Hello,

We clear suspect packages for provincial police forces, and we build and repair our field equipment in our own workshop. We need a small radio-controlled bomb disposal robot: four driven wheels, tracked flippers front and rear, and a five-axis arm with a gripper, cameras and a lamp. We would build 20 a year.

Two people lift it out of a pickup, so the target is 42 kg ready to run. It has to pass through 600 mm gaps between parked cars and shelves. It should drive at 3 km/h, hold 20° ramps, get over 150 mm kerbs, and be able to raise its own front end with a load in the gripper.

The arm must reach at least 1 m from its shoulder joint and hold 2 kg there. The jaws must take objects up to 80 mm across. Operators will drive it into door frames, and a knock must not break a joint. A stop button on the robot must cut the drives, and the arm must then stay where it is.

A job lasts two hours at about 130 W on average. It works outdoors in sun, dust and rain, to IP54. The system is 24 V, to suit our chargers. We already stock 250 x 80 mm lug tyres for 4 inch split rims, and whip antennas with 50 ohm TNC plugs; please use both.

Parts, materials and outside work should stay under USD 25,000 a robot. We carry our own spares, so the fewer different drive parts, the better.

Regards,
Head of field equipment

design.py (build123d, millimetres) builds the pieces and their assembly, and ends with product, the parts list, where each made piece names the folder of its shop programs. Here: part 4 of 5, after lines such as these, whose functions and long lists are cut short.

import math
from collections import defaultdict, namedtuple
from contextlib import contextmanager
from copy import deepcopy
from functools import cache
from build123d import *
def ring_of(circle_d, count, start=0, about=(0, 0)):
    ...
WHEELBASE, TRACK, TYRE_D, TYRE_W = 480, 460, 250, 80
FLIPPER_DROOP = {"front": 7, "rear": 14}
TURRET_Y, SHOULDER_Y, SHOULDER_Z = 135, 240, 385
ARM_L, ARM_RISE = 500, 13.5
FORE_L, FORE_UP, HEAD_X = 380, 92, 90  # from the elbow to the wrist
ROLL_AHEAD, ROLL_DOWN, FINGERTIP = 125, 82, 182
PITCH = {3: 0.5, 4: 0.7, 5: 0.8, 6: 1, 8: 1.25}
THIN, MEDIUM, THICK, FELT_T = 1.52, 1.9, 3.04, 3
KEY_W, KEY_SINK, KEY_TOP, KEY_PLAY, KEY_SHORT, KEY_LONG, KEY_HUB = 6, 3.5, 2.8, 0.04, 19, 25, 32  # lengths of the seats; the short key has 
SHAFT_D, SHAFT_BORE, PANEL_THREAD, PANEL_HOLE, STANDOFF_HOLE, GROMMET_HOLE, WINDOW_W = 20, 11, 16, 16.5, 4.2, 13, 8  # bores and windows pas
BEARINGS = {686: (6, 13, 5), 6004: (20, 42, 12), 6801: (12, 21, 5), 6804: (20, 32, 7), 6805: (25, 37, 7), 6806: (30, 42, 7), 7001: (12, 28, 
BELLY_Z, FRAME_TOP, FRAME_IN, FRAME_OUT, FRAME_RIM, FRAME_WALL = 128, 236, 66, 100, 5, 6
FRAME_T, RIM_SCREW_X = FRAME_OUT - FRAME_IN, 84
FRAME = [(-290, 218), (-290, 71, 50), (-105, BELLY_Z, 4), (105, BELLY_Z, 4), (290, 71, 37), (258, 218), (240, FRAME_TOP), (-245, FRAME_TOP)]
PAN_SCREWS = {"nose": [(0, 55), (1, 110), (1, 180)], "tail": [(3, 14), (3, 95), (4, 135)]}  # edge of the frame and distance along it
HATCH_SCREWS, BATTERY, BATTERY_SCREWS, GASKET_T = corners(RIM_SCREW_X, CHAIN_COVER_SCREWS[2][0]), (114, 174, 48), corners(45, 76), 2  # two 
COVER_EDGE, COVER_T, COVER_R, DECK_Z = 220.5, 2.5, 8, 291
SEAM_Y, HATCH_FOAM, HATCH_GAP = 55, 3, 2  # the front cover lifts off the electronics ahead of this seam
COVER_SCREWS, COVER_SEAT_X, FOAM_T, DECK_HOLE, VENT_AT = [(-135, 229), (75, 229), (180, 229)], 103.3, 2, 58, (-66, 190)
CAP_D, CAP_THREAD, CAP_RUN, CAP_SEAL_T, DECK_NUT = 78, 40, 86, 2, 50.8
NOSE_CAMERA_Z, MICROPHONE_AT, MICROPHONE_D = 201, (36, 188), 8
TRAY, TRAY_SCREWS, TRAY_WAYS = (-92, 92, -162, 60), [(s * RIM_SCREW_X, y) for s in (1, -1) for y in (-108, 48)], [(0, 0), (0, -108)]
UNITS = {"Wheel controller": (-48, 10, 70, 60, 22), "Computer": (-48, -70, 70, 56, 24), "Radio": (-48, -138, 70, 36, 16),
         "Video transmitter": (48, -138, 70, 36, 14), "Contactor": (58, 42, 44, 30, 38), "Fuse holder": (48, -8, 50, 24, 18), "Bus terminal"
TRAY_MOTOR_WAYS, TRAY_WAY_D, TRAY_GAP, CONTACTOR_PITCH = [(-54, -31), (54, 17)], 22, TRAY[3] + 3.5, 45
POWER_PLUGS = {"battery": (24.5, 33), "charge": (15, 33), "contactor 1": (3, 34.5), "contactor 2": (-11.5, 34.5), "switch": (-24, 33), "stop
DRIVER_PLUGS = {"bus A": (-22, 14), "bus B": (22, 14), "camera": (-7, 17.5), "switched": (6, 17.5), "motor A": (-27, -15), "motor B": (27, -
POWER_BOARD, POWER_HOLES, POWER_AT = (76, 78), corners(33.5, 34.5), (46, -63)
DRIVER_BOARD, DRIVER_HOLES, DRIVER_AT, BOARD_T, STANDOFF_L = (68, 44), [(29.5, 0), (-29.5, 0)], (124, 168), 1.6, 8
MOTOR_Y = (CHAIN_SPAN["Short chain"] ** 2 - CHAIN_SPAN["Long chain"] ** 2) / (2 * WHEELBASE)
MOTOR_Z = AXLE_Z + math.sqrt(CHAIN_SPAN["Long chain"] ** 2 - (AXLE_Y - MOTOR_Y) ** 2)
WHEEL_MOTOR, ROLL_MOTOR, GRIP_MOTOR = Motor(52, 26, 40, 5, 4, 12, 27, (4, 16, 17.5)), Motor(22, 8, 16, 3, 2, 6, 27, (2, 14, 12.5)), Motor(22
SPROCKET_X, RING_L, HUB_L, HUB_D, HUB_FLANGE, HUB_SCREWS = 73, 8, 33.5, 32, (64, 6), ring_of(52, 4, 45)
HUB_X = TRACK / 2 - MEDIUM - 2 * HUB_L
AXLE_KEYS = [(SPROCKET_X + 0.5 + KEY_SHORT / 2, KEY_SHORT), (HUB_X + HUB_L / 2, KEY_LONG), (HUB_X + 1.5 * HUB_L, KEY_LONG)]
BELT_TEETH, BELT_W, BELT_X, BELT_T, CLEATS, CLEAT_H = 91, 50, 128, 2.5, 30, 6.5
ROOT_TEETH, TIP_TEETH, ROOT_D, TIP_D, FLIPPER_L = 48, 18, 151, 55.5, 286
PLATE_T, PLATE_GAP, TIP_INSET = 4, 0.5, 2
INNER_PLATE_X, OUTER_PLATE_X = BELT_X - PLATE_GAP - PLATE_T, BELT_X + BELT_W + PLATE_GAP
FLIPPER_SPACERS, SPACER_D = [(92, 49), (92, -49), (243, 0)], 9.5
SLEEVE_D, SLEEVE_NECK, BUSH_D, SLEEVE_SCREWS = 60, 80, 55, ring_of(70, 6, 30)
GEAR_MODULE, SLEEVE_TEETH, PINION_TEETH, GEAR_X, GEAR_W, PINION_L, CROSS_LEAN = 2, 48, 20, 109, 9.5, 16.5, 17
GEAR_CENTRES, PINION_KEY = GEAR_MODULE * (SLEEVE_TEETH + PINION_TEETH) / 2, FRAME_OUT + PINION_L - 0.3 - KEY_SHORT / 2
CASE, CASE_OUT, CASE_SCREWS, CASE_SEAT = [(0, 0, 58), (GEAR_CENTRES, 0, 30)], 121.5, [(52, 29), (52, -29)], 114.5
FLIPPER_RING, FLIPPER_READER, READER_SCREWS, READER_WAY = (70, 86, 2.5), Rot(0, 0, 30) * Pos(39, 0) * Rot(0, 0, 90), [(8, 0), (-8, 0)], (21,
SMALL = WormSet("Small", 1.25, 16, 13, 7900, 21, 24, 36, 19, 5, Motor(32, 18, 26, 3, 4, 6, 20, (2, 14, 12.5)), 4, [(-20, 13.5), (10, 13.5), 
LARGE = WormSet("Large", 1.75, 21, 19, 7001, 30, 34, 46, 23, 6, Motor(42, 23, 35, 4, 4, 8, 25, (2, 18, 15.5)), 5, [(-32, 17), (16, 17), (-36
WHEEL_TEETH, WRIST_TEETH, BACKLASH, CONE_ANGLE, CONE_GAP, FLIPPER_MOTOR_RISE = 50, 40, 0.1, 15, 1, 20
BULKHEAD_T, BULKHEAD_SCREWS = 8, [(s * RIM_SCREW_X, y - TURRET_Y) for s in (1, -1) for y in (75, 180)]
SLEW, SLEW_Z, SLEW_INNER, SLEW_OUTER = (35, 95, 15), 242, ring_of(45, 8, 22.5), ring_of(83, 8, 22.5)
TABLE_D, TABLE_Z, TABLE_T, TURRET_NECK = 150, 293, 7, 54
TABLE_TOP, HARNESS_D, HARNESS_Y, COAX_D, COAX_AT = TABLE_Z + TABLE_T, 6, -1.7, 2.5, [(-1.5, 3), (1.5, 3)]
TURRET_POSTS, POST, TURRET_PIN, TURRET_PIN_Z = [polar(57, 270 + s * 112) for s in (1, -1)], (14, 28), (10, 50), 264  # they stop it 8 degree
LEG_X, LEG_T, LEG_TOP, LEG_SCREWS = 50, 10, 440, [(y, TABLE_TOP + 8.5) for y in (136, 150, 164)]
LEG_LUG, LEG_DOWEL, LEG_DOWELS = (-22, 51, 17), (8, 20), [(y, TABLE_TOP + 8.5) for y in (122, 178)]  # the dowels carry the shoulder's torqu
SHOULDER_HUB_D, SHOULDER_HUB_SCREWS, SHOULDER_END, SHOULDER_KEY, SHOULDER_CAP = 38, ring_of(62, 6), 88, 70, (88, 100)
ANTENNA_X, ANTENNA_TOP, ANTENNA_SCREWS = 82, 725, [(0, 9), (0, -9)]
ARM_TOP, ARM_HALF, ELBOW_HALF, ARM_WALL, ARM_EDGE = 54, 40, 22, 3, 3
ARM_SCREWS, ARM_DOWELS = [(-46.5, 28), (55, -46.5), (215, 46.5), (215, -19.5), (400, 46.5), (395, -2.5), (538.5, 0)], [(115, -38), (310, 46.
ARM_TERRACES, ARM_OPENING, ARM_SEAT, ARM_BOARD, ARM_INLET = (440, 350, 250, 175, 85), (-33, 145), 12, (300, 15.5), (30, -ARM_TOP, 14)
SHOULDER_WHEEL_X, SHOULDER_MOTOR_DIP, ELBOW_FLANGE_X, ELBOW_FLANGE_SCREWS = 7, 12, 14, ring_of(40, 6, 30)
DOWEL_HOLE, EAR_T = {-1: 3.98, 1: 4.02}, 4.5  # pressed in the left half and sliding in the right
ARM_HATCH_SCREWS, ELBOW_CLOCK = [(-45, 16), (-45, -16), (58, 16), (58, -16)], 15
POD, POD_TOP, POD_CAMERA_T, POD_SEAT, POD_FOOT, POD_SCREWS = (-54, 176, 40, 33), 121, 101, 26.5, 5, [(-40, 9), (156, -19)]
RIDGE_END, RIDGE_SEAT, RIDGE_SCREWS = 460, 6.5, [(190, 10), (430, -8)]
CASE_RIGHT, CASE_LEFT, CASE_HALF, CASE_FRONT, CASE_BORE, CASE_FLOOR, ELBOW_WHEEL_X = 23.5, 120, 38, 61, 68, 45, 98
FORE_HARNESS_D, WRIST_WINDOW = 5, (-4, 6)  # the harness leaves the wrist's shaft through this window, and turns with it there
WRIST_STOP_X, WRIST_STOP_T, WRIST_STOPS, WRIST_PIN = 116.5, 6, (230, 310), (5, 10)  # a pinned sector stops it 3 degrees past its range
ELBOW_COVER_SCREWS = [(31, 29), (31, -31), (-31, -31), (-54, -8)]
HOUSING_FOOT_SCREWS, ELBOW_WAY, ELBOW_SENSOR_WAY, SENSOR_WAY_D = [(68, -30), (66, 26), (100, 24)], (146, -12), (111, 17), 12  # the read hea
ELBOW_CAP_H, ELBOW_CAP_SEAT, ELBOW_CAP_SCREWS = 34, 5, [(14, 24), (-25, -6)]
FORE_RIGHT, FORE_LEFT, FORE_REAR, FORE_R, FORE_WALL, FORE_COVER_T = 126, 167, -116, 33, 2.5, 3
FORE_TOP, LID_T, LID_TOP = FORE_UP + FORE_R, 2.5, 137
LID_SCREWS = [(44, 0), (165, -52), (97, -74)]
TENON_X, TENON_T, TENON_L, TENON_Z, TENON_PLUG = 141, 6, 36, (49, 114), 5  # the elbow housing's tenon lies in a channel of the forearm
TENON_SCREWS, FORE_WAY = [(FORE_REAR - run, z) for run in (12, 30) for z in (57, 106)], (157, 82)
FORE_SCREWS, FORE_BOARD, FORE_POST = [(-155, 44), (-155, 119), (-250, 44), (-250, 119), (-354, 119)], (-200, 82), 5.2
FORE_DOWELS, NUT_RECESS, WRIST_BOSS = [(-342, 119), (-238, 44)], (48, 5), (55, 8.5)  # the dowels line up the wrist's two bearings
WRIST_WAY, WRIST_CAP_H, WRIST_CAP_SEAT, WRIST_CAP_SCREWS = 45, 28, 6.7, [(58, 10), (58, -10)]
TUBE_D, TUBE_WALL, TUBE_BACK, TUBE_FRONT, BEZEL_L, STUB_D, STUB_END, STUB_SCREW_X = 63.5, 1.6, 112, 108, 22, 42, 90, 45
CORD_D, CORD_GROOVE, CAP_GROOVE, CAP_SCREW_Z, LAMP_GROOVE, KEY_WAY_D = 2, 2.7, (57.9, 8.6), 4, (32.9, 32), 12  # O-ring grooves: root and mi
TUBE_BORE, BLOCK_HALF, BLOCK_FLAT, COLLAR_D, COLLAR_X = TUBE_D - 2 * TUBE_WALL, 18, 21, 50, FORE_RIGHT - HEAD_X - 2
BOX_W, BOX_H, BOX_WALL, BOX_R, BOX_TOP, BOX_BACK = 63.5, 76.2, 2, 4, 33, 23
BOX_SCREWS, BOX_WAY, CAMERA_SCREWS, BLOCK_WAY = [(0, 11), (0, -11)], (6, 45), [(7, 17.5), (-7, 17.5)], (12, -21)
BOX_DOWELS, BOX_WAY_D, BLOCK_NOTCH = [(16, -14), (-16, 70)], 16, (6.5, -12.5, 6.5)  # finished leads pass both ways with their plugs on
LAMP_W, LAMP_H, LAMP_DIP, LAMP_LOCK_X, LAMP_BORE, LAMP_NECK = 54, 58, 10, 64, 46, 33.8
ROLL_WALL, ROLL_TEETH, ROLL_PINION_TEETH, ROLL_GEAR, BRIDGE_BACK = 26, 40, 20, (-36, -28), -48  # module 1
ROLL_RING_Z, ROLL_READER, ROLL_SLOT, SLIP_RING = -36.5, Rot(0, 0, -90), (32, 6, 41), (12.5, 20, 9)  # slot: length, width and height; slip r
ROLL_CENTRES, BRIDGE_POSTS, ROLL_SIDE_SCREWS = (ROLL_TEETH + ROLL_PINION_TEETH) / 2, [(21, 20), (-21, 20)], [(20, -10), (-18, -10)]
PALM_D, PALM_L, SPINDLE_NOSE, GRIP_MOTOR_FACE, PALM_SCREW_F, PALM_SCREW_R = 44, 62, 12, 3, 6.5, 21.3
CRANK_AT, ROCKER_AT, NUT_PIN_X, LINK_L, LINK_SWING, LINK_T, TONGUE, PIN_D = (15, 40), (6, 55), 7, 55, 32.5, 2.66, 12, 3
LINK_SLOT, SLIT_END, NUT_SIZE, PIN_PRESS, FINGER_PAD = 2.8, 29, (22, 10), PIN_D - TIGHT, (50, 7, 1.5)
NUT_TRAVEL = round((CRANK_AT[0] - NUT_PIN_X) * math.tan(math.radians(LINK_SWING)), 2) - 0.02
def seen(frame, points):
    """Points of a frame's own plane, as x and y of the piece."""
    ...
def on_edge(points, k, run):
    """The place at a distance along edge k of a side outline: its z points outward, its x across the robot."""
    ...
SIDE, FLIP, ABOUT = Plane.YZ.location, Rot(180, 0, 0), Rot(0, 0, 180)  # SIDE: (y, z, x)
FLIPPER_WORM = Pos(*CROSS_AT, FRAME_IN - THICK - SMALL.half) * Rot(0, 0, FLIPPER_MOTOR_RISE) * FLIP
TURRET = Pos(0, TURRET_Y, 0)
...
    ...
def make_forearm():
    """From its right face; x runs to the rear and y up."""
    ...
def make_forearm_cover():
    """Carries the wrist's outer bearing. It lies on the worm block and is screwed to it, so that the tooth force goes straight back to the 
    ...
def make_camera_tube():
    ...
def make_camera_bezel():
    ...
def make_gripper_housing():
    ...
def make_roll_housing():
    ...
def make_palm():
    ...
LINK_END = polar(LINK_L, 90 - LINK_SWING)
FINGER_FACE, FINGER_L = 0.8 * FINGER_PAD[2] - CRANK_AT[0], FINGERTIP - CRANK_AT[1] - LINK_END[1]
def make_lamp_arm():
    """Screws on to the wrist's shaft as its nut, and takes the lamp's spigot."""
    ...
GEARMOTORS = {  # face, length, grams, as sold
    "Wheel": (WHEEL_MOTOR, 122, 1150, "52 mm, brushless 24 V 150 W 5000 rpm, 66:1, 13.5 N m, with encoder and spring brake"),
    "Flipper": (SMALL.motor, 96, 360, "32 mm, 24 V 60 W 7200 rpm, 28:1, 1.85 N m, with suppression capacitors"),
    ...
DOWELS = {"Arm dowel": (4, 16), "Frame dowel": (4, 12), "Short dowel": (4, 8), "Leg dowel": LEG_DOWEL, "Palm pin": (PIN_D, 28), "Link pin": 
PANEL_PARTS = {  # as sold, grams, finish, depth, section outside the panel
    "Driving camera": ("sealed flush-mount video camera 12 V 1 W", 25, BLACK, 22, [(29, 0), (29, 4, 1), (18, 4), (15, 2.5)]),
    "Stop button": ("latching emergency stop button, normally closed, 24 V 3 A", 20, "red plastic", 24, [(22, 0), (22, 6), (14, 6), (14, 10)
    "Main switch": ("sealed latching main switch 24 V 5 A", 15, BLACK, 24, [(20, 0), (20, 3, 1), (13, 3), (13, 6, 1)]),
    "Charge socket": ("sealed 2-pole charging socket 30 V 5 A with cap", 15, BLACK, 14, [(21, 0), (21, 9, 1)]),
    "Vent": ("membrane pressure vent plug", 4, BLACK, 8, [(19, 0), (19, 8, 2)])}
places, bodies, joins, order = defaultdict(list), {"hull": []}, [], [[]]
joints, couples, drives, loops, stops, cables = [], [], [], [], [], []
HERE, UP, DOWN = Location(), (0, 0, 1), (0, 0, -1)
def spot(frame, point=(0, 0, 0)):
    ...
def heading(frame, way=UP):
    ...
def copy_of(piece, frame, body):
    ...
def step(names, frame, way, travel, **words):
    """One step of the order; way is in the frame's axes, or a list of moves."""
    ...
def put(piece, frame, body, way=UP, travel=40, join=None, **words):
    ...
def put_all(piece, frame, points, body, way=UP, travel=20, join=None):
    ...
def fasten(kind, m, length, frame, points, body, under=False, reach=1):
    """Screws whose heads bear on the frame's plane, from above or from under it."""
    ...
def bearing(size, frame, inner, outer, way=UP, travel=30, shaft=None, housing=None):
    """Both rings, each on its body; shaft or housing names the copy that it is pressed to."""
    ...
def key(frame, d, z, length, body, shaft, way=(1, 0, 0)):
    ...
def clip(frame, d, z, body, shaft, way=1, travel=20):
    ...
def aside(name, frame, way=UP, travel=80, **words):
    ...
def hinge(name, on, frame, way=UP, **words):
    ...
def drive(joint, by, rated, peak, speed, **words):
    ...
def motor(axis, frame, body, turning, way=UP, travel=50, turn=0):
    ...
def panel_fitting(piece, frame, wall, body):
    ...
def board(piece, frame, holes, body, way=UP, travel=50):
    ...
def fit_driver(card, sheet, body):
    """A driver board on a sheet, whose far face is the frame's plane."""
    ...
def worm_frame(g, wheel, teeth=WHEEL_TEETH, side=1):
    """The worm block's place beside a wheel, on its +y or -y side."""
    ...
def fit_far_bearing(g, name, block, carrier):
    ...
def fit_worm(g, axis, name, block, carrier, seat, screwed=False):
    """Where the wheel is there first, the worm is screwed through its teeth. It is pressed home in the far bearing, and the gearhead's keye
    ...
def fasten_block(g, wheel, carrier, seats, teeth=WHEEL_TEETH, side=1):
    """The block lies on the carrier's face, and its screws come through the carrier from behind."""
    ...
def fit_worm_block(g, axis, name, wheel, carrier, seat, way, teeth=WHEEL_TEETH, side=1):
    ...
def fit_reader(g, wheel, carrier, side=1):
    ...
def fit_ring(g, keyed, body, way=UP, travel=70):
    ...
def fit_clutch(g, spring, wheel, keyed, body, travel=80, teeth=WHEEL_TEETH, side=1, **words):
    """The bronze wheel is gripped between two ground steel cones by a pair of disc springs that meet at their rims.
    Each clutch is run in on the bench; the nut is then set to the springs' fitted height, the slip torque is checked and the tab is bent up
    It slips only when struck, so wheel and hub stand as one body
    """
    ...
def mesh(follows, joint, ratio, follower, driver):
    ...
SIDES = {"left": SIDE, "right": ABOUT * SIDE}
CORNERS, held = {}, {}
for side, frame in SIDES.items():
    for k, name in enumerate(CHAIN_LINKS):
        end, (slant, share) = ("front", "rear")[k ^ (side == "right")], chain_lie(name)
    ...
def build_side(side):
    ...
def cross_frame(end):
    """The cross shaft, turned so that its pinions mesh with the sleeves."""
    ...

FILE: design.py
def build_hull():
    with aside("left side", SIDE):
        build_side("left")
    with aside("right side", SIDES["right"], UP, 260):
        build_side("right")
    wheel, low, high = TURRET * TURRET_WORM, *hub_span(SMALL)
    with aside("turret drive", HERE, UP, 80):
        put("Bulkhead", TURRET * Pos(0, 0, FRAME_TOP), "hull")
        fit_reader(SMALL, wheel, "hull")
        block = put("Small worm block", worm_frame(SMALL, wheel), "hull")
        fasten_block(SMALL, wheel, "hull", [bulkhead_seat(p) for p in seen(TURRET_WORM, block_screws(SMALL))])
        fit_far_bearing(SMALL, "turret", worm_frame(SMALL, wheel), "hull")
        step([copy_of("Roller ring outer", TURRET * Pos(0, 0, SLEW_Z), "hull"), copy_of("Roller ring inner", TURRET * Pos(0, 0, SLEW_Z), "turret")], HERE, UP, 30)
        fasten("Cap", 4, 16, TURRET * Pos(0, 0, SLEW_Z + SLEW[2] - 4.5), SLEW_OUTER, "hull")
        for point in TURRET_POSTS:
            post = put("Stop post", TURRET * Pos(*point, FRAME_TOP + BULKHEAD_T), "hull")
            put("Stop buffer", TURRET * Pos(*point, TURRET_PIN_Z - 7), "hull", join=(post, "glue"))
        fasten("Cap", 6, 35, TURRET * Pos(0, 0, FRAME_TOP + BULKHEAD_T + POST[1]), TURRET_POSTS, "hull")
        with aside("turret shaft", HERE):
            shaft = put("Turret shaft", TURRET * Pos(0, 0, SLEW_Z + SLEW[2]) * Rot(0, 0, 90), "turret")
            put("Turret stop pin", TURRET * Pos(0, -14, TURRET_PIN_Z) * Rot(90, 0, 0), "turret", join=(shaft, "press"))
        key(wheel, SHAFT_D, hub_key(SMALL), KEY_HUB, "turret", shaft, [(4, 0, 0), (0, 0, 60)])
        fit_ring(SMALL, wheel, "turret")
        gearwheel = fit_clutch(SMALL, "Turret", wheel, wheel, "turret")
        clip(wheel, SHAFT_D, high, "turret", shaft)
        pair, spindle = fit_worm(SMALL, "Turret", "turret", worm_frame(SMALL, wheel), "hull", block, screwed=True)
        mesh("turret worm", "turret", -WHEEL_TEETH, spindle, gearwheel)
    fasten("Button", 5, 16, TURRET * Pos(0, 0, FRAME_TOP + BULKHEAD_T), BULKHEAD_SCREWS, "hull")
    hinge("turret", "hull", TURRET * Pos(0, 0, SLEW_Z), range=[-90, 90])
    drive("turret", pair, 20, 32, 20)
    deck = Pos(0, 0, FRAME_TOP)
    with aside("electronics", HERE):
        tray = put("Tray", deck, "hull")
        put_all("Standoff", deck * Pos(*POWER_AT), POWER_HOLES, "hull", DOWN, join=(tray, "press"))
        put_all("Tray grommet", deck * Pos(0, 0, MEDIUM), TRAY_MOTOR_WAYS, "hull", join=(tray, "snap"))
        put_all("Wide grommet", deck * Pos(0, 0, MEDIUM), TRAY_WAYS, "hull", join=(tray, "snap"))
        board("Power board", deck * Pos(*POWER_AT, STANDOFF_L), POWER_HOLES, "hull")
        for name in UNITS:
            for place in unit_places(name):
                put(name, deck * place * Pos(0, 0, MEDIUM), "hull")
                fasten("Cap", 3, 6, deck * place, unit_screws(name), "hull", under=True)
    fasten("Button", 4, 6, deck * Pos(0, 0, MEDIUM), TRAY_SCREWS, "hull")
    # Pans, their butt joint, the battery's screws, the gear cases and the arm's and head's covers are bedded in a non-setting sealant, whose film isn't drawn
    with aside("nose", HERE, [(0, 0, -6), (0, -96, -72)]):
        pan = put("Nose pan", HERE, "hull")
        panel_fitting("Driving camera", NOSE * Pos(0, NOSE_CAMERA_Z), THIN, "hull")
        put("Microphone", NOSE * Pos(*MICROPHONE_AT), "hull", join=(pan, "glue"))
    with aside("tail", HERE, [(0, 1.5, -6), (0, 96, -72)]):
        put("Tail pan", HERE, "hull")
        for name, place in TAIL.items():
            panel_fitting(name, place, THIN, "hull")
    for edge in PAN_SCREWS["nose"] + PAN_SCREWS["tail"]:
        fasten("Button", 4, 6, on_edge(FRAME, *edge) * Pos(0, 0, THIN), [(RIM_SCREW_X, 0), (-RIM_SCREW_X, 0)], "hull")
    hatch = Pos(0, 0, BELLY_Z - THIN - HATCH_GAP - MEDIUM)
    with aside("battery hatch", HERE, DOWN, 60):  # a spare pack comes on its own hatch and is changed with a hexagon key, with the robot raised on its flippers
        plate = put("Hatch", hatch, "hull")
        put("Hatch gasket", hatch * Pos(0, 0, MEDIUM), "hull", join=(plate, "glue"))
        put_all("Hatch spacer", hatch * Pos(0, 0, MEDIUM), HATCH_SCREWS, "hull", join=(plate, "glue"))
        put("Battery", hatch * Pos(0, 0, MEDIUM), "hull")
        fasten("Button", 4, 8, hatch, BATTERY_SCREWS, "hull", under=True)
        put_all("Hatch screw", hatch * FLIP, HATCH_SCREWS, "hull")
        put_all("Hatch retainer", hatch * Pos(0, 0, MEDIUM), HATCH_SCREWS, "hull")  # run over the thread, on to the neck
    put("Cover seal", SIDE * Pos(0, 0, FRAME_OUT), "hull", join=("Left frame-1", "glue"))
    put("Cover seal", SIDE * Pos(0, 0, -FRAME_OUT - FOAM_T), "hull", DOWN, join=("Right frame-1", "glue"))
    for end in ("Nose", "Tail"):
        put(f"{end} seal", HERE, "hull", (0, -0.6, 0.8) if end == "Tail" else UP, join=(f"{end} pan-1", "glue"))
    with aside("rear deck", HERE, UP, 90):
        rear = put("Rear cover", HERE, "hull")
        put("Vent seal", Pos(*VENT_AT, DECK_Z), "hull")
        panel_fitting("Vent", Pos(*VENT_AT, DECK_Z + 0.78 * GASKET_T), COVER_T + 0.78 * GASKET_T, "hull")
    with aside("front deck", HERE, [(0, -12, 0), (0, 0, 90)]):
        bow = put("Cover bow", HERE, "hull")
        put("Seam seal", HERE, "hull", UP, 60, (bow, "glue"))
        put("Front cover", HERE, "hull", UP, 80, (bow, "glue"))
        put("Deck seal", DECK_CAP * Pos(0, 0, COVER_T), "hull")
        put("Deck cap", DECK_CAP * Pos(0, 0, COVER_T + 0.85 * CAP_SEAL_T), "hull")
        put("Deck nut", DECK_CAP * FLIP, "hull", UP, 15)
    for s in (1, -1):
        put_all("Sealing washer", SIDE * Pos(0, 0, s * (COVER_SEAT_X + 0.3 * GASKET_T) - GASKET_T / 2), COVER_SCREWS, "hull", (0, 0, s))
        fasten("Button", 4, 12, SIDE * Pos(0, 0, s * (COVER_SEAT_X + 0.8 * GASKET_T)), COVER_SCREWS, "hull", under=s < 0)
    put("Turret seal", TURRET * Pos(0, 0, DECK_Z), "hull", join=(rear, "glue"))
    with aside("turntable", HERE):
        table = put("Turntable", TURRET * Pos(0, 0, TABLE_Z), "turret")
        put("Turret grommet", TURRET * Pos(0, 0, TABLE_TOP), "turret", join=(table, "snap"))
    fasten("Cap", 4, 50, TURRET * Pos(0, 0, TABLE_TOP), SLEW_INNER, "turret")


def fit_flipper_drive(side, end):
    """The cross shaft is put through the chain cover, and the worm block slides into mesh from the side."""
    body, keyed, wheel, (low, high) = f"{end} cross shaft", cross_frame(end), SIDES[side] * FLIPPER_WORM, hub_span(SMALL)
    hub = keyed * Pos(0, 0, FLIPPER_WORM.position.Z) * FLIP
    with aside(body, wheel, UP, 120):
        held[body] = shaft = put("Cross shaft", keyed, body)
        clip(hub, SHAFT_D, high, body, shaft, travel=150)
        key(hub, SHAFT_D, (low + high) / 2, KEY_HUB, body, shaft)
        with aside(f"{end} flipper clutch", wheel, DOWN, 110):
            gearwheel = fit_clutch(SMALL, "Small", wheel, hub, body)
        clip(hub, SHAFT_D, low, body, shaft, -1, 70)
    held[end] = fit_worm_block(SMALL, "Flipper", f"{end} flipper", wheel, "hull", THICK, [(0, 4, 0), (0, 0, 60)])
    hinge(body, "hull", wheel)
    mesh(f"{end} flipper worm", body, WHEEL_TEETH, held[end][1], gearwheel)


def build_corner(name, c):
    wheel, flipper, tip, cross = f"{name} wheel", f"{name} flipper", f"{name} tip pulley", f"{c.end} cross shaft"
    near = c.chain == "Short chain"  # the side on which this pair's worm drive lies
    keyed, pin = cross_frame(c.end) * (HERE if near else FLIP), c.flipper * Pos(FLIPPER_L, 0, BELT_X - PLATE_GAP)
    key(keyed, SHAFT_D, PINION_KEY, KEY_SHORT, cross, held[cross])
    put("Gear case plate", c.case * Pos(0, 0, FRAME_OUT), "hull", UP, 170)
    pinion = put("Pinion", keyed * Pos(0, 0, FRAME_OUT), cross)
    clip(keyed, SHAFT_D, FRAME_OUT + PINION_L, cross, held[cross])
    with aside(f"{name} sleeve", c.flipper, UP, 160):
        tube = put("Sleeve", c.flipper * Pos(0, 0, GEAR_X), flipper)
        put("Sleeve bush", c.flipper * Pos(0, 0, GEAR_X + 1), flipper, DOWN, join=(tube, "press"))
        if not near:
            put("Flipper encoder ring", c.flipper * Pos(0, 0, GEAR_X + 1) * FLIP, flipper, join=(tube, "glue"))
    case = put("Gear case", c.case * Pos(0, 0, FRAME_OUT + MEDIUM), "hull", UP, 170)
    fasten("Countersunk", 5, 20, c.case * Pos(0, 0, CASE_SEAT), CASE_SCREWS, "hull")
    put("Gear case seal", c.case * Pos(0, 0, CASE_OUT), "hull", UP, 150, (case, "glue"))  # the case is packed with grease
    with aside(f"{name} flipper frame", c.flipper, UP, 150):
        put("Inner plate", c.flipper * Pos(0, 0, INNER_PLATE_X + PLATE_T) * FLIP, flipper)
        put_all("Flipper spacer", c.flipper * Pos(0, 0, BELT_X - PLATE_GAP), FLIPPER_SPACERS, flipper)
        fasten("Countersunk", 4, 10, c.flipper * Pos(0, 0, INNER_PLATE_X), FLIPPER_SPACERS, flipper, under=True)
        put("Runner", c.flipper * Pos(0, 0, BELT_X - PLATE_GAP), flipper, UP, 60)
        with aside(tip, pin):
            idler = put("Tip pulley", pin * Pos(0, 0, PLATE_GAP) * Rot(0, 0, 180 / TIP_TEETH), tip)
            bearing(6801, pin * Pos(0, 0, TIP_INSET), flipper, tip, DOWN, housing=idler)
            put("Tip pin", pin, flipper, UP, 60)
            bearing(6801, pin * Pos(0, 0, BELT_W + 2 * PLATE_GAP - TIP_INSET) * FLIP, flipper, tip, DOWN, housing=idler)
            for end in (pin, pin * Pos(0, 0, BELT_W + 2 * PLATE_GAP) * FLIP):
                put("Tip ring", end, flipper, DOWN)
        fasten("Button", 6, 12, pin * Pos(0, 0, -PLATE_T), [(0, 0)], flipper, under=True)
    fasten("Cap", 4, 12, c.flipper * Pos(0, 0, INNER_PLATE_X + PLATE_T), SLEEVE_SCREWS, flipper)
    put("Sleeve bush", c.flipper * Pos(0, 0, HUB_X - 2.3) * FLIP, flipper, DOWN, 120, (tube, "press"))
    put("Axle ring", c.axle * Pos(0, 0, HUB_X - RING_L), wheel, UP, 120)
    key(c.axle, SHAFT_D, *AXLE_KEYS[1], wheel, held[wheel])
    with aside(f"{name} root pulley", c.axle, UP, 140):
        put("Hub", c.axle * Pos(0, 0, HUB_X), wheel)
        root = put("Root pulley", c.axle * Pos(0, 0, BELT_X), wheel, UP, 80)
        fasten("Countersunk", 5, 16, c.axle * Pos(0, 0, BELT_X + BELT_W), HUB_SCREWS, wheel)
    belt = put("Belt", c.flipper * Pos(0, 0, BELT_X), flipper, UP, 140)
    with aside(f"{name} outer plate", c.flipper, UP, 100):
        plate = put("Outer plate", c.flipper * Pos(0, 0, OUTER_PLATE_X), flipper)
        put("Plate bush", c.flipper * Pos(0, 0, OUTER_PLATE_X + PLATE_T) * FLIP, flipper, DOWN, join=(plate, "press"))
    fasten("Countersunk", 4, 10, c.flipper * Pos(0, 0, OUTER_PLATE_X + PLATE_T), FLIPPER_SPACERS, flipper)
    fasten("Button", 6, 12, c.flipper * Pos(0, 0, OUTER_PLATE_X + PLATE_T), [(FLIPPER_L, 0)], flipper)
    key(c.axle, SHAFT_D, *AXLE_KEYS[2], wheel, held[wheel])
    middle = c.axle * Pos(0, 0, TRACK / 2)
    with aside(wheel, middle, UP, 90):
        put("Hub", middle * Pos(0, 0, -MEDIUM) * FLIP, wheel)
        put("Rim half", middle * FLIP, wheel, DOWN)
        put("Tyre", Pos(middle.position) * SIDE, wheel, UP if c.side == "left" else DOWN, 80)
        put("Rim half", middle, wheel, UP, 50)
        fasten("Button", 5, 10, middle * Pos(0, 0, MEDIUM), HUB_SCREWS, wheel)
    put("Wheel washer", middle * Pos(0, 0, MEDIUM), wheel)
    put("Wheel nut", middle * Pos(0, 0, MEDIUM + 3), wheel)
    hinge(flipper, "hull", c.flipper * Pos(0, 0, BELT_X), DOWN if near else UP, range=[FLIPPER_DROOP[c.end] - 90, FLIPPER_DROOP[c.end] + 120])
    hinge(tip, flipper, pin, UP if c.side == "left" else DOWN)
    couples.append({"follows": tip, "drive": wheel, "between": [idler, root], "belt": belt})
    if near:
        mesh(cross, flipper, -SLEEVE_TEETH / PINION_TEETH, pinion, tube)
        drive(flipper, held[c.end][0], 90, 115, 12.8)
    else:
        mesh(flipper, cross, -PINION_TEETH / SLEEVE_TEETH, tube, pinion)


def build_upper_arm():
    arm, wheel, (low, high), width = "upper arm", ARM * SHOULDER_WORM, hub_span(LARGE), BEARINGS[6805][2]
    roof, pin = ARM * Pos(0, ARM_TOP, 0) * Rot(-90, 0, 0), ARM * ELBOW_PIN
    with aside("upper arm on its legs", HERE, UP, 60):
        left = put("Left arm half", ARM, arm)
        put_all("Arm dowel", ARM * Pos(0, 0, -8), ARM_DOWELS, arm, join=(left, "press"))
        held["elbow"] = put("Elbow shaft", pin, arm, DOWN, 150)
        fasten("Cap", 5, 12, pin * Pos(0, 0, -5), ELBOW_FLANGE_SCREWS, arm, under=True)
        put("Harness grip", pin * Pos(0, 0, -5), arm, DOWN, join=(held["elbow"], "press"))
        fit_reader(LARGE, wheel, arm)
        bearing(6805, wheel * Pos(0, 0, -LARGE.half - width), "turret", arm, UP, 70, housing=left)
        shaft = put("Shoulder shaft", wheel * Pos(0, 0, SHOULDER_WHEEL_X), "turret", DOWN, 140)
        key(wheel, LARGE.bore, hub_key(LARGE), KEY_HUB, "turret", shaft, [(7, 0, 0), (0, 0, 120)])
        fit_ring(LARGE, wheel, "turret", UP, 130)
        gearwheel = fit_clutch(LARGE, "Large", wheel, wheel, "turret", 120)
        pair, spindle = fit_worm_block(LARGE, "Shoulder", "shoulder", wheel, arm, EAR_T, [(0, 5, 0), (0, 0, 110)])
        mesh("shoulder worm", "shoulder", -WHEEL_TEETH, spindle, gearwheel)
        bearing(6805, wheel * Pos(0, 0, high), "turret", arm, UP, 80, shaft=shaft)
        clip(wheel, LARGE.bore, high + width, "turret", shaft, travel=70)
        with aside("right arm half", ARM, UP, 100):
            right = put("Right arm half", ARM, arm)
            put("Arm grommet", ARM * INLET, arm, join=(right, "snap"))
        fasten("Cap", 4, 20, ARM * Pos(0, 0, -ARM_SEAT), ARM_SCREWS, arm, under=True)
        fasten("Countersunk", 5, 12, wheel * Pos(0, 0, LARGE.half + EAR_T), block_screws(LARGE)[:2], arm)
        with aside("arm hatch", ARM * ARM_HATCH, DOWN, 40):
            fit_driver(ARM * ARM_HATCH, put("Arm hatch", ARM * ARM_HATCH, arm), arm)
        fasten("Countersunk", 3, 8, ARM * ARM_HATCH, ARM_HATCH_SCREWS, arm, under=True)
        put("Arm ridge", roof, arm)
        fasten("Countersunk", 3, 10, roof * Pos(0, 0, RIDGE_SEAT), [(s, -z) for s, z in RIDGE_SCREWS], arm)
        put("Pod gasket", roof, arm, UP, 60, (left, "glue"))
        with aside("pod", roof):
            put("Pod", roof, arm)
            panel_fitting("Driving camera", roof * Plane.YZ.offset(POD[1]).location * Pos(0, POD_CAMERA_T - ARM_TOP), 2, arm)
        fasten("Countersunk", 3, 30, roof * Pos(0, 0, POD_SEAT), [(s, -z) for s, z in POD_SCREWS], arm)
        put("Left leg", SIDE * Pos(0, 0, LEG_X), "turret")
        clip(ARM, LARGE.bore, -LEG_X - LEG_T, "turret", shaft, -1)
        hub = wheel * Pos(0, 0, SHOULDER_WHEEL_X + LEG_X + LEG_T)
        key(wheel, LARGE.bore, SHOULDER_WHEEL_X + SHOULDER_KEY, KEY_HUB, "turret", shaft)
        with aside("right leg", ARM, UP, 60):
            put("Right leg", SIDE * Pos(0, 0, -LEG_X - LEG_T), "turret")
            put("Shoulder hub", hub, "turret")
            fasten("Cap", 5, 16, hub * Pos(0, 0, 7), SHOULDER_HUB_SCREWS, "turret")
        put("Shoulder cap", hub, "turret")
        fasten("Countersunk", 5, 20, ARM * Pos(0, 0, SHOULDER_CAP[1]), [(0, 0)], "turret")
    for s in (1, -1):
        fasten("Button", 6, 20, SIDE * Pos(0, 0, s * (LEG_X + LEG_T)), LEG_SCREWS, "turret", under=s < 0)
        for dowel in put_all("Leg dowel", SIDE * Pos(0, 0, s * LEG_X - LEG_T), LEG_DOWELS, "turret", (0, 0, s), 25, ("Turntable-1", "press")):
            joins.append([dowel, "Left leg-1" if s > 0 else "Right leg-1", "press"])
        top, foot = Pos(s * (LEG_X + LEG_T / 2), SHOULDER_Y, LEG_TOP) * (HERE if s > 0 else ABOUT), Pos(s * ANTENNA_X, SHOULDER_Y, LEG_TOP + THICK)
        with aside(f"{'left' if s > 0 else 'right'} antenna base", HERE):
            put("Antenna bracket", top, "turret")
            put("Antenna socket", foot, "turret")
            put("Antenna nut", foot * Pos(0, 0, -THICK) * FLIP, "turret")
        fasten("Button", 4, 10, top * Pos(0, 0, THICK), ANTENNA_SCREWS, "turret")
        put("Antenna", foot * Pos(0, 0, 14), "turret")
    hinge("shoulder", "turret", ARM, moves=arm, range=[-10 - ARM_RISE, 145 - ARM_RISE])
    drive("shoulder", pair, 85, 115, 12, brake=True)  # 3.1 A, and 4.2 A at the peak
    return pin

def build_forearm(pin):
    fore, across, (low, high), width = "forearm", ELBOW * SIDE, hub_span(SMALL), BEARINGS[6804][2]
    wheel, keyed, shaft = across * ELBOW_WORM, pin * Pos(0, 0, ELBOW_WHEEL_X - ELBOW_FLANGE_X) * FLIP, held["elbow"]
    bearing(6004, across * Pos(0, 0, CASE_RIGHT), "upper arm", fore, UP, 120, shaft=shaft)
    put("Circlip 20", keyed * Pos(0, 0, high), "upper arm", DOWN, 70, (shaft, "snap"))
    key(keyed, SHAFT_D, hub_key(SMALL), KEY_HUB, "upper arm", shaft)
    with aside("elbow case", across, UP, 120):
        case = put("Elbow case", ELBOW, fore)
        fit_far_bearing(SMALL, "elbow", worm_frame(SMALL, wheel, side=-1), fore)
        with aside("elbow clutch", wheel, DOWN):
            gearwheel = fit_clutch(SMALL, "Small", wheel, keyed, "upper arm", side=-1)
        pair, spindle = fit_worm(SMALL, "Elbow", "elbow", worm_frame(SMALL, wheel, side=-1), fore, case, screwed=True)
        mesh("elbow worm", "elbow", WHEEL_TEETH, spindle, gearwheel)
        put("End cap", ELBOW * Pos(ELBOW_WHEEL_X, -centres(SMALL), 0.5 - CASE_HALF), fore, DOWN, join=(case, "press"))
        fasten("Set", 6, 6, ELBOW * Pos(0, 0, -CASE_HALF), [elbow_port()], fore, under=True)
    fit_ring(SMALL, keyed, "upper arm", DOWN)
    with aside("elbow cover", across, UP, 40):
        cover = put("Elbow cover", across * Pos(0, 0, CASE_LEFT), fore)
        fit_reader(SMALL, wheel, fore, -1)
    fasten("Countersunk", 3, 8, across * Pos(0, 0, CASE_LEFT + 3), ELBOW_COVER_SCREWS, fore)
    bearing(6804, keyed * Pos(0, 0, low - SMALL.ring) * FLIP, "upper arm", fore, housing=cover)
    clip(keyed, SHAFT_D, low - SMALL.ring - width, "upper arm", shaft, -1)
    put("Harness bush", keyed * Pos(0, 0, low - SMALL.ring - width - 3.5), "upper arm", DOWN, join=(shaft, "press"))
    hinge("elbow", "upper arm", wheel, moves=fore, range=[-95, 150], after={"shoulder": 50})
    drive("elbow", pair, 35, 50, 18, brake=True)
    housing = put("Elbow housing", ELBOW, fore, UP, 100)
    put("Cable bush", ELBOW * Plane.XZ.offset(TENON_PLUG - FORE_REAR).location * Pos(*FORE_WAY) * FLIP, fore, DOWN, 60, (housing, "press"))
    fasten("Cap", 5, 12, ELBOW * Pos(0, 0, CASE_HALF + 3), HOUSING_FOOT_SCREWS, fore)
    put("Elbow grommet", ELBOW * Pos(*ELBOW_WAY, CASE_HALF + 3), fore, join=(housing, "snap"))
    put("Elbow cap", across * Pos(0, 0, CASE_LEFT + 3), fore)
    fasten("Countersunk", 3, 10, across * Pos(0, 0, CASE_LEFT + 3 + ELBOW_CAP_SEAT), ELBOW_CAP_SCREWS, fore)
    with aside("forearm", across, (-1, 0, 0)):
        link = put("Forearm", across * Pos(0, 0, FORE_RIGHT), fore)
        bearing(6804, across * WRIST_WORM * Pos(0, 0, low - SMALL.ring - width), "head", fore, DOWN, housing=link)
        put_all("Short dowel", across * Pos(0, 0, FORE_LEFT - 5.2), FORE_DOWELS, fore, join=(link, "press"))
        put("Wrist stop", across * Pos(*WRIST_AT, WRIST_STOP_X), fore, DOWN, join=(link, "glue"))
        for place in WRIST_STOP_SCREWS:
            fasten("Set", 4, 8, across * place, [(0, 0)], fore)
    fasten("Cap", 5, 14, across * Pos(0, 0, TENON_X + TENON_T), TENON_SCREWS, fore)
    put("Thermal pad", across * Pos(*FORE_BOARD, WRIST_WALL), fore, join=(link, "glue"))
    board("Driver board", across * Pos(*FORE_BOARD, WRIST_WALL + FORE_POST), DRIVER_HOLES, fore)
    put("Elbow lid", ELBOW * Pos(0, 0, FORE_TOP - LID_T), fore)
    fasten("Countersunk", 3, 20, ELBOW * Pos(0, 0, LID_TOP), LID_SCREWS, fore)
    wheel = across * WRIST_WORM
    keyed = wheel * Rot(0, 0, 90)
    fit_reader(SMALL, wheel, fore, -1)
    pair, spindle = fit_worm_block(SMALL, "Wrist", "wrist", wheel, fore, WRIST_WALL - FORE_RIGHT, UP, WRIST_TEETH, -1)
    with aside("head", wheel, DOWN, 90):
        shaft = build_head(keyed * Pos(0, 0, HEAD_X - WRIST_WORM.position.Z))
    key(keyed, SHAFT_D, hub_key(SMALL), KEY_HUB, "head", shaft, [(4, 0, 0), (0, 0, 60)])
    fit_ring(SMALL, keyed, "head")
    helix = {"lead": round(math.pi * WRIST_TEETH * SMALL.d1), "at": spot(wheel)}  # the wheel follows it as it slides into mesh
    mesh("wrist worm", "wrist pitch", WRIST_TEETH, spindle, fit_clutch(SMALL, "Wrist", wheel, keyed, "head", teeth=WRIST_TEETH, side=-1, **helix))
    cover = put("Forearm cover", across * Pos(0, 0, FORE_LEFT), fore)
    skin = across * Pos(0, 0, FORE_LEFT + FORE_COVER_T)
    fasten("Countersunk", 3, 8, skin, FORE_SCREWS, fore)
    fasten("Countersunk", 4, 10, skin, seen(WRIST_WORM, block_screws(SMALL, WRIST_TEETH, -1)), fore)
    put("Grommet", skin * Pos(WRIST_AT[0] + WRIST_WAY, FORE_UP), fore, join=(cover, "snap"))
    bearing(6804, keyed * Pos(0, 0, high), "head", fore, housing=cover)
    clip(keyed, SHAFT_D, high + width, "head", shaft)
    put("Wrist cap", skin * Pos(*WRIST_AT), fore)
    fasten("Countersunk", 3, 10, skin * Pos(*WRIST_AT, WRIST_CAP_SEAT), WRIST_CAP_SCREWS, fore)
    hinge("wrist pitch", fore, wheel, DOWN, moves="head", range=[-90, 90])
    drive("wrist pitch", pair, 10, 16, 30)


def build_head(axle):
    head, under = "head", HEAD * Plane.XZ.offset(BOX_TOP + BOX_WALL).location
    tube = put("Camera tube", HEAD, head)
    with aside("camera", HEAD, UP, 160):
        put("Wrist block", HEAD, head)
        put("Zoom camera", HEAD * Pos(0, 0, BLOCK_HALF), head)
        fasten("Cap", 4, 40, HEAD * Pos(0, 0, -BLOCK_HALF), CAMERA_SCREWS, head, under=True)
    with aside("wrist shaft", axle, UP, 70):
        shaft = put("Wrist shaft", axle, head)
        key(axle, SHAFT_D, 0, KEY_LONG, head, shaft)
        put("Wrist stop pin", axle * Pos(SHAFT_BORE / 2, 0, WRIST_STOP_X - HEAD_X) * Rot(0, 90, 0), head, join=(shaft, "press"))
    stub = HEAD * Plane((-BLOCK_FLAT, 0, 0), (0, 1, 0), (-1, 0, 0)).location
    put("Lamp arm", stub, head)  # with thread lock, and a bead of sealant round it that isn't drawn
    fasten("Button", 3, 4, stub * Plane.YZ.offset(STUB_D / 2).location, [(0, STUB_SCREW_X - BLOCK_FLAT)], head)
    collar = put("Wrist collar", HEAD, head, (1, 0, 0), 80, (tube, "glue"))
    put("Wrist seal", HEAD * Plane.YZ.offset(COLLAR_X).location, head, UP, 70, (collar, "glue"))
    with aside("saddle", HEAD, (0, -1, 0), 40):
        saddle = put("Saddle", HEAD, head)
        put_all("Short dowel", under * Pos(0, 0, -BOX_WALL - 4), BOX_DOWELS, head, join=(saddle, "press"))
    box = put("Gripper housing", HEAD, head, (0, -1, 0))
    fasten("Button", 6, 16, under, BOX_SCREWS, head, reach=BOX_H)
    put_all("Housing plug", HEAD * Plane.XZ.offset(BOX_TOP + BOX_H).location, BOX_SCREWS, head, join=(box, "snap"))
    put("Short cable bush", under * Pos(*BOX_WAY) * FLIP, head, [(0, 0, -10), (0, -90, 0)], join=(box, "press"))
    with aside("roll unit", GRIP, UP, 130):
        build_gripper()
    for s in (1, -1):
        fasten("Button", 4, 8, GRIP * Plane.YZ.offset(s * BOX_W / 2).location, ROLL_SIDE_SCREWS, head, under=s < 0)
    put("Housing cap", HEAD * Pos(0, 0, -BOX_BACK), head, DOWN, join=(box, "glue"))
    bezel = put("Camera bezel", HEAD * Pos(0, 0, TUBE_FRONT), head, join=(tube, "glue"))
    put("Window", HEAD * Pos(0, 0, TUBE_FRONT + BEZEL_L - 4), head, join=(bezel, "glue"))
    back = HEAD * Pos(0, 0, -TUBE_BACK)
    card = back * Plane((0, -6, 44), (0, 0, 1), (0, 1, 0)).location
    with aside("tube cap", back, DOWN, 100):
        cap = put("Tube cap", back, head)
        put("Cap O-ring", back * Pos(0, 0, CAP_GROOVE[1]), head, UP, 80, (cap, "snap"))
        put("Driver board", card, head, [(0, 0, 2), (90, 0, 0)])
        put_all("Tapping screw", card * Pos(0, 0, BOARD_T), DRIVER_HOLES, head, travel=11)
    for s in (1, -1):
        put("Tapping screw", back * Pos(s * TUBE_D / 2, 0, CAP_SCREW_Z) * Rot(0, s * 90, 0), head)
    lamp = HEAD * Pos(-STUB_END - LAMP_W / 2, 0, 0) * Rot(LAMP_DIP, 0, 0)
    with aside("lamp", HEAD, (-1, 0, 0), 50):
        shell = put("Lamp body", lamp, head)
        put("Lamp O-ring", lamp * Plane.YZ.offset(LAMP_W / 2 + LAMP_GROOVE[1]).location, head, join=(shell, "snap"))
        hood = put("Lamp hood", lamp * Pos(0, 0, 28), head, join=(shell, "glue"))
        put("Lamp module", lamp * Pos(0, 0, 21), head, UP, 60, (hood, "glue"))
        put("Window", lamp * Pos(0, 0, 50), head, join=(hood, "glue"))
    put("Lamp lock screw", HEAD * Pos(-LAMP_LOCK_X, 0, LAMP_NECK / 2 + 6), head)
    return shaft


def build_gripper():
    head, hand, width, bridge = "head", "gripper", BEARINGS[6806][2], GRIP * Pos(0, 0, BRIDGE_BACK)
    housing = put("Roll housing", GRIP, head)
    bearing(6806, GRIP * Pos(0, 0, -width), hand, head, housing=housing)
    bearing(6806, GRIP * Pos(0, 0, -ROLL_WALL), hand, head, DOWN, housing=housing)
    bearing(686, GRIP * Pos(0, ROLL_CENTRES, -ROLL_WALL), "roll pinion", head, DOWN, housing=housing)
    place = GRIP * Pos(0, ROLL_CENTRES, ROLL_GEAR[0]) * Rot(0, 0, 90 + 180 / ROLL_PINION_TEETH)
    pinion = put("Roll pinion", place, "roll pinion", DOWN)
    with aside("roll spindle", GRIP, DOWN, 90):
        spindle = put("Roll spindle", GRIP, hand)
        put("Large encoder ring", GRIP * Pos(0, 0, ROLL_RING_Z), hand, DOWN, join=(spindle, "glue"))
        grip = motor("Grip", GRIP * Pos(0, 0, GRIP_MOTOR_FACE) * FLIP, hand, "grip screw", UP, 100)
        fasten("Cap", 3, 10, GRIP * Pos(0, 0, SPINDLE_NOSE - 3.5), ring_of(GRIP_MOTOR.circle, 2), hand)
    with aside("roll motor", GRIP, DOWN, 70):
        put("Roll bridge", bridge, head)
        fit_reader(LARGE, bridge * ROLL_READER * Pos(0, 0, 4 + LARGE.half), head)
        roll = motor("Roll", bridge * Pos(0, ROLL_CENTRES, 0) * Rot(0, 0, 90) * FLIP, head, "roll pinion", turn=-180 / ROLL_PINION_TEETH)
        fasten("Countersunk", 3, 8, bridge * Pos(0, ROLL_CENTRES, 4), ring_of(ROLL_MOTOR.circle, 2, 90), head)
    fasten("Cap", 3, 30, bridge, BRIDGE_POSTS, head, under=True)
    fasten("Set", 3, 4, place * Plane.XZ.offset(ROLL_MOTOR.shaft / 2 + 4).location, [(0, -3.5)], "roll pinion")  # the key drives; this only keeps its place
    tail = GRIP * Pos(0, 0, GRIP_MOTOR_FACE - GEARMOTORS["Grip"][1]) * Rot(0, 180, 0)
    with aside("slip ring", GRIP, (0, -1, 0), 60):
        holder = put("Slip ring holder", tail * Pos(0, 0, SLIP_RING[2] + 2), head, join=(roll[0], "snap"))
        capsule = [copy_of("Slip ring case", tail, head), copy_of("Slip ring rotor", tail, hand)]
        step(capsule, tail, DOWN, 30)
        joins.extend([[capsule[0], holder, "glue"], [capsule[1], grip[0], "glue"]])
    hinge("wrist roll", head, GRIP, moves=hand, range=[-180, 180])
    hinge("roll pinion", head, place)
    mesh("roll pinion", "wrist roll", -ROLL_TEETH / ROLL_PINION_TEETH, pinion, spindle)
    drive("wrist roll", roll, 4, 6, 60)
    flat = GRIP * Plane.XZ.location  # x to the left, y forward
    with aside("palm", GRIP, UP, 60):
        palm = put("Palm", GRIP, hand)
        nut = put("Gripper nut", flat * Pos(0, CRANK_AT[1]), "gripper nut")
        for side, frame in (("left", flat), ("right", flat * Rot(0, 180, 0))):
            crank, rocker, finger = (f"{side} {part}" for part in ("crank", "rocker", "finger"))
            links = {}
            for piece, body, pivot in (("Crank", crank, CRANK_AT), ("Rocker", rocker, ROCKER_AT)):
                links[pivot] = [put(piece, frame * Pos(*pivot, s * (TONGUE + LINK_SLOT) / 2 - LINK_T / 2), body, (1, 0, 0) if piece == "Crank" else (0, 1, 0)) for s in (1, -1)]
                put("Palm pin", frame * Pos(*pivot, -DOWELS["Palm pin"][1] / 2), hand, join=(palm, "press"))
                hinge(body, hand, frame * Pos(*pivot))
            put("Link pin", frame * Pos(NUT_PIN_X, CRANK_AT[1], -DOWELS["Link pin"][1] / 2), "gripper nut", join=(nut, "press"))
            knuckle = frame * Pos(*LINK_END)
            jaw = put("Finger", knuckle * Pos(*CRANK_AT), finger, (0, 1, 0))
            put("Finger pad", knuckle * Pos(*CRANK_AT) * Plane((FINGER_FACE, FINGER_L - 1, 0), (0, 1, 0), (-1, 0, 0)).location, finger, UP, 10, (jaw, "glue"))
            for body, pivot in ((crank, CRANK_AT), (rocker, ROCKER_AT)):
                pin = put("Link pin", knuckle * Pos(*pivot, -DOWELS["Link pin"][1] / 2), body)
                joins.extend([pin, link, "press"] for link in links[pivot])
            hinge(finger, crank, knuckle * Pos(*CRANK_AT))
            loops.append({"between": [finger, rocker], "at": spot(knuckle, ROCKER_AT), "axis": heading(frame)})
            loops.append({"between": [crank, "gripper nut"], "type": "slot", "at": spot(frame, (NUT_PIN_X, CRANK_AT[1])), "axis": heading(frame), "along": heading(frame, (1, 0, 0))})
    for place in PALM_SCREWS:
        fasten("Countersunk", 4, 14, GRIP * place, [(0, 0)], hand)
    joints.append({"name": "grip", "type": "slide", "on": hand, "moves": "gripper nut", "at": spot(GRIP, (0, 0, CRANK_AT[1])), "axis": heading(GRIP), "range": [-NUT_TRAVEL, NUT_TRAVEL]})
    stops.extend({"joint": "grip", "at": s * NUT_TRAVEL, "between": [nut, palm]} for s in (1, -1))
    hinge("grip screw", hand, GRIP, range=[s * round(NUT_TRAVEL * 360 / PITCH[8]) for s in (-1, 1)])
    mesh("grip", "grip screw", -PITCH[8] / 360, nut, grip[1])
    drive("grip screw", grip, 0.7, 1.2, 566)


def cable(d, *runs, finish="black rubber"):
    """Each run is (body, frame, point, ...); corners are rounded to 3.2 diameters."""
    nodes = [(body, (frame * Pos(*p)).position) for body, frame, *points in runs for p in points]
    legs = [b[1] - a[1] for a, b in zip(nodes, nodes[1:])]
    cut = [0] + [3.2 * d * math.tan(math.radians(a.get_angle(b)) / 2) for a, b in zip(legs, legs[1:])] + [0]
    through = []
    for k, straight in enumerate(legs):
        way = straight.normalized()
        for j, s in ((k, 1), (k + 1, -1)):
            at = nodes[j][1] + way * s * cut[j]
            if not through or (at - Vector(through[-1][1])).length > 0.2:
                through.append([nodes[j][0], [round(v, 2) for v in at], [round(v, 4) for v in way]])
    cables.append({"d": d, "finish": finish, "through": through})


def back(run):
    return (*run[:2], *run[:1:-1])


def lead_of(piece, k, *points):
    """A run in the coordinates of a copy."""
    return (next(body for body, names in bodies.items() if f"{piece}-{k}" in names), places[piece][k - 1], *points)


def plug(k, name, rise):
    return lead_of("Driver board", k, (*DRIVER_PLUGS[name], BOARD_T), (*DRIVER_PLUGS[name], BOARD_T + rise))


def power_plug(name, z):
    return ("hull", Pos(*POWER_AT), (*POWER_PLUGS[name], FRAME_TOP + STANDOFF_L + BOARD_T), (*POWER_PLUGS[name], z))


def terminal(unit, x, y, z):
    return ("hull", Pos(*UNITS[unit][:2]), (x, y, FRAME_TOP + MEDIUM + UNITS[unit][4]), (x, y, z))


def motor_lead(axis, k=1, rise=14):
    return lead_of(f"{axis} motor", k, (0, 0, GEARMOTORS[axis][1]), (0, 0, GEARMOTORS[axis][1] + rise))


def reader_lead(k, run):
    return lead_of("Encoder reader", k, (math.copysign(12, run), 0, 3.5), (run, 0, 3.5))


def panel_lead(piece, k=1, run=20):
    return lead_of(piece, k, (0, 0, -PANEL_PARTS[piece][3]), (0, 0, -PANEL_PARTS[piece][3] - run))


def wire_hull():
    hull, red, gap, pack = ("hull", HERE), "red rubber", TRAY_GAP, places["Battery"][0].position.Z + BATTERY[2]
    # The pack's leads end in keyed plugs and, like those of the boards on the arm's hatch and the tube cap, have slack to draw it out; both are left undrawn
    cable(4, (*hull, (4, 0, pack), (4, 0, 272)), back(terminal("Fuse holder", -16, 0, 272)), finish=red)
    cable(4, (*hull, (-4, 0, pack), (-4, 0, 276)), back(terminal("Wheel controller", 14, -2, 276)))
    cable(4, terminal("Fuse holder", 14, 0, 270), (*hull, (62, 27, 270)), finish=red)
    cable(4, (*hull, (44, 27, 250), (44, 13, 250), (17, 13, 250), (17, 27, 250)), finish=red)
    cable(4, (*hull, (1, 27, 247), (1, 13, 247), (-13, 13, 247)), finish=red)
    cable(2.5, terminal("Fuse holder", 20, -4, 268), back(power_plug("battery", 268)), finish=red)
    cable(2.5, terminal("Wheel controller", 26, -22, 275), back(power_plug("battery", 275)))
    for name, x in (("contactor 1", 44), ("contactor 2", 26)):  # coil and mirror contact
        cable(3, power_plug(name, 264), (*hull, (x, 27, 264)))
    cable(2.5, power_plug("rail", 281), back(terminal("Bus terminal", -4, -5, 281)))
    cable(2, power_plug("rail", 269), back(terminal("Wheel controller", 16, -26, 269)))
    cable(3, power_plug("computer", 274), back(terminal("Computer", 22, -8, 274)))
    cable(2.5, power_plug("video", 266), back(terminal("Video transmitter", 0, 8, 266)))
    cable(2.5, terminal("Computer", 26, -20, 272), back(terminal("Video transmitter", -24, 8, 272)))
    cable(3, terminal("Computer", 0, -20, 274), back(terminal("Radio", 0, 8, 274)))
    cable(3, terminal("Computer", -22, 18, 274), back(terminal("Wheel controller", -22, -20, 274)))
    for (x, y), at in zip(TRAY_MOTOR_WAYS, ((-6, 4), (22, 8))):
        can = MOTOR_Z + math.sqrt((WHEEL_MOTOR.d / 2 - 0.5) ** 2 - (abs(y) + MOTOR_Y) ** 2)
        for d, off, z in ((6, 1.8, 280), (3.5, -3.1, 273)):
            cable(d, (*hull, (x + off, y, can + 0.5), (x + off, y, z)), back(terminal("Wheel controller", at[0] - 2 * off, at[1], z)))
    for piece, name, x in (("Charge socket", "charge", 19), ("Main switch", "switch", 14), ("Stop button", "stop", 9)):
        cable(3, panel_lead(piece), (*hull, (x, 170, 143), (x, 118, 143), (x, 102, 180), (x, gap, 180), (x, gap, 281), (x, 10, 281)), back(power_plug(name, 281)))
    cable(2.5, panel_lead("Driving camera"), (*hull, (-6, -205, 245), (-6, -150, 270)), back(terminal("Computer", 16, -22, 270)))
    cable(2, lead_of("Microphone", 1, (0, 0, -6), (0, 0, -18)), (*hull, (6, -240, 215), (2, -200, 245), (2, -150, 266)), back(terminal("Video transmitter", -24, -6, 266)))
    cable(4, (*hull, (-9, 52, 270)), back(terminal("Bus terminal", 14, 4, 270)), finish=red)
    cable(4, terminal("Wheel controller", 2, 8, 274), back(terminal("Bus terminal", 4, -4, 274)))
    cable(3, terminal("Computer", -30, 18, 272), back(terminal("Bus terminal", -18, 0, 272)))
    cable(5, (*hull, (-28, 53, 250), (-10, gap, 250), (-10, gap, 188), (-30, 102, 186), (-10, 102, 154)), back(plug(1, "bus A", 30)))
    cable(5, terminal("Bus terminal", 18, -4, 279), (*hull, (-13, 18, 267), (-10, -34, 265), (*TRAY_WAYS[1], 260), (*TRAY_WAYS[1], 154)), back(plug(2, "bus A", 25)))
    cable(3, motor_lead("Flipper", 1), (*hull, (15, -72, 202)), back(plug(2, "motor A", 25)))
    cable(3, motor_lead("Flipper", 2), (*hull, (-15, 72, 202)), back(plug(1, "motor A", 25)))
    cable(3, lead_of("Turret motor", 1, (15.5, 0, 69), (30, 0, 69)), (*hull, (9, 200, 217), (25, 172, 185)), back(plug(1, "motor B", 22)))
    for k in (1, 2):  # two grommets hold it taut between the runs of the chain
        cable(2, reader_lead(k, READER_WAY[0]), lead_of("Encoder reader", k, (*READER_WAY, -58)), back(plug(k, "encoder A", 14)))
    cable(2, reader_lead(3, -42), (*hull, (-15, 93, 195), (10, 116, 189)), back(plug(1, "encoder B", 25)))
    for s, unit, (x, y) in zip((-1, 1), ("Radio", "Video transmitter"), seen(TURRET, COAX_AT)):
        cable(COAX_D, terminal(unit, -s * 28, -10, 286), (*hull, (x, -100, 286), (x, 26, 286), (x, 42, 281), (x, gap, 281), (x, gap, 183 + 1.5 * s), (x + 4, 112, 183 + 1.5 * s), (x + 28, y, 175.5 + 1.5 * s), (x, y, 175.5 + 1.5 * s)),
              ("turret", HERE, (x, y, TABLE_Z), (x, y, 312), (s * 28, 190, 312), (s * 47, 230, 345), (s * 47, 268, 385), (s * 47, 262, 450), (s * ANTENNA_X, 262, 450), (s * ANTENNA_X, SHOULDER_Y + 8.5, 450)))


def wire_arm():
    arm, fore, head, y, way = ("upper arm", ARM), ("forearm", ELBOW), ("head", HEAD), TURRET_Y + HARNESS_Y, FORE_WAY[0]
    # The loop over the deck is 300 long; with the arm thrown right back it needs 235.
    cable(HARNESS_D, terminal("Bus terminal", -10, 4, 277), ("hull", HERE, (-19, TRAY_GAP, 277), (-19, TRAY_GAP, 176.5), (-11, 94, 176.5), (0, y, 169)),
          ("turret", HERE, (0, y, TABLE_Z - 5), (0, y, 319), (-62, 88, 319), (-62, 50, 335), (-14, 52, 342)),
          ("upper arm", ARM * INLET, (0, 0, 24), (0, 0, -23)), (*arm, (100, -22, 14), (235, 8, 14)), back(plug(3, "bus A", 30)))
    cable(3, motor_lead("Shoulder"), back(plug(3, "motor A", 18)))
    cable(2, lead_of("Shoulder motor", 1, (-10, 0, 135), (-10, 0, 150)), (*arm, (270, 38, -2)), back(plug(3, "switched", 18)))
    cable(2, reader_lead(4, 50), (*arm, (130, -20, -26), (215, -6, -22), (255, 2, -2)), back(plug(3, "encoder A", 16)))
    cable(2.5, panel_lead("Driving camera", 2), (*arm, (134, 46, 11), (195, 33, 11), (270, 36, 11)), back(plug(3, "camera", 24)))
    # Through the elbow it lies on the axis, as loose fine-stranded cores in a braided sleeve. Between the grip and the grommet, 160 of it twist by 123 degrees each way, and nothing slides or bends.
    cable(FORE_HARNESS_D, plug(3, "bus B", 26), (*arm, (440, 20, 9), (ARM_L, 0, 9), (ARM_L, 0, -20)),
          (*fore, (ELBOW_WAY[0], 0, 0), (*ELBOW_WAY, 26), (*ELBOW_WAY, 85.5), (way, -55, 85.5), (way, -130, 85.5), (158, -155, 96)), back(plug(4, "bus B", 22)))
    cable(3, lead_of("Elbow motor", 1, (0, -15, 76), (0, -32, 76)), (*fore, (way - 3, -85, 79.5), (way - 3, -135, 79.5)), back(plug(4, "motor B", 18)))
    cable(2, lead_of("Elbow motor", 1, (0, -15, 68), (0, -36, 68)), (*fore, (way + 4, -85, 80), (way + 4, -165, 80)), back(plug(4, "switched", 26)))
    cable(2, reader_lead(5, 18), (*fore, (*ELBOW_SENSOR_WAY, 28), (*ELBOW_SENSOR_WAY, 60), (way + 1, -40, 77.5), (way + 1, -135, 77.5)), back(plug(4, "encoder B", 24)))
    cable(3, motor_lead("Wrist"), back(plug(4, "motor A", 18)))
    cable(2, reader_lead(6, 22), (*fore, (133, -335, 100), (140, -260, 82)), back(plug(4, "encoder A", 22)))
    cable(FORE_HARNESS_D, plug(4, "bus A", 20), (*fore, (154, WRIST_WAY - FORE_L, FORE_UP), (193, WRIST_WAY - FORE_L, FORE_UP), (193, *WRIST_AT)), (*head, (-3, 0, 0), (-3, 0, -26), (10, 18, -58)), back(plug(5, "bus A", 22)))
    (x, y), capsule = BLOCK_WAY, sum(SLIP_RING[1:])
    cable(2.5, plug(5, "motor B", 14), (*head, (x + 1.5, 8, -28), (x + 1.5, y - 1, -28), (x + 1.5, y - 1, 24), (8, y - 1, 43), (8, -37, 43), (24, -52, 38), (24, -52, 3)), back(motor_lead("Roll")))
    cable(2.5, plug(5, "motor A", 20), (*head, (x - 1.5, 14, -29), (x - 1.5, y - 1, -29), (x - 1.5, y - 1, 24), (7, y - 1, 47), (7, -37, 47), (22, -56, 48), (22, -74, 30), (22, -ROLL_DOWN, 11)),
          lead_of("Slip ring case", 1, (2, 0, capsule + 20), (2, 0, capsule)))
    cable(1.5, plug(5, "encoder B", 10), (*head, (x + 2.4, 6, -33), (x + 2.4, y + 1.4, -33), (x + 2.4, y + 1.4, 22), (4.5, y + 2, 42.5), (4.5, -39.5, 42.5), (-24, -39.5, 42.5), (-24, -102, 65)),
          back(reader_lead(7, 20)))
    cable(1.5, plug(5, "encoder A", 18), (*head, (x - 2.4, 12, -32.5), (x - 2.4, y + 1.4, -32.5), (x - 2.4, y + 1.4, 22), (3.5, y + 2, 46), (3.5, -39, 46), (17, -44, 54), (17, -68, 44), (17, -ROLL_DOWN, 19)),
          lead_of("Slip ring case", 1, (-2, 0, capsule + 12), (-2, 0, capsule)))
    for s in (1, -1):
        cable(1.5, lead_of("Slip ring rotor", 1, (s * 9, 0, 0), (s * 9, 0, 6), (s * 2.5, 0, 6)))
    cable(2, plug(5, "camera", 14), (*head, (x + 4, 10, -27), (x, y + 2, -27), (x, y + 2, 20), (x, y - 3, 32), (x, y - 3, 50), (x, -15, 50)))
    cable(2, plug(5, "switched", 12), (*head, (2, 6, -34), (2, 0, -20), (2, 0, 2), (-STUB_END - LAMP_W / 2, 0, 2)), lead_of("Lamp module", 1, (0, 0, 0)))


def lay_out():
    build_hull()
    for name, corner in CORNERS.items():
        build_corner(name, corner)
    build_forearm(build_upper_arm())
    wire_hull()
    wire_arm()


def in_tree_order(unsorted, body="hull"):
    return [k for j in unsorted if j["on"] == body for k in (j, *in_tree_order(unsorted, j["moves"]))]


def copies(name, piece):
    return [place * piece for place in places[name]]


if __name__ == "__main__":
    lay_out()
    assembly = Compound(children=[
        *copies("Left frame", make_left_frame()),  # Left frame
        *copies("Right frame", make_right_frame()),  # Right frame
        *copies("Turntable", make_turntable()),  # Turntable
        *copies("Left leg", make_left_leg()),  # Left leg
        *copies("Right leg", make_right_leg()),  # Right leg
        *copies("Left arm half", make_left_arm_half()),  # Left arm half
        *copies("Right arm half", make_right_arm_half()),  # Right arm half
        *copies("Elbow case", make_elbow_case()),  # Elbow case
        *copies("Elbow cover", make_elbow_cover()),  # Elbow cover
        *copies("Elbow housing", make_elbow_housing()),  # Elbow housing
        *copies("Forearm", make_forearm()),  # Forearm
        *copies("Forearm cover", make_forearm_cover()),  # Forearm cover
        *copies("Roll housing", make_roll_housing()),  # Roll housing
        *copies("Palm", make_palm()),  # Palm
        *copies("Lamp arm", make_lamp_arm()),  # Lamp arm
        *copies("Camera bezel", make_camera_bezel()),  # Camera bezel
        *copies("Camera tube", make_camera_tube()),  # Camera tube
        *copies("Gripper housing", make_gripper_housing()),  # Gripper housing
        *copies("Bulkhead", make_bulkhead()),  # Bulkhead
        *copies("Axle housing", make_axle_housing()),  # Axle housing
        *copies("Flipper spacer", make_flipper_spacer()),  # Flipper spacer
        *copies("Inner plate", make_inner_plate()),  # Inner plate
        *copies("Outer plate", make_outer_plate()),  # Outer plate
        *copies("Small worm block", make_small_worm_block()),  # Small worm block
        *copies("Large worm block", make_large_worm_block()),  # Large worm block
        *copies("Small motor plate", make_small_motor_plate()),  # Small motor plate
        *copies("Large motor plate", make_large_motor_plate()),  # Large motor plate
        *copies("Deck cap", make_deck_cap()),  # Deck cap
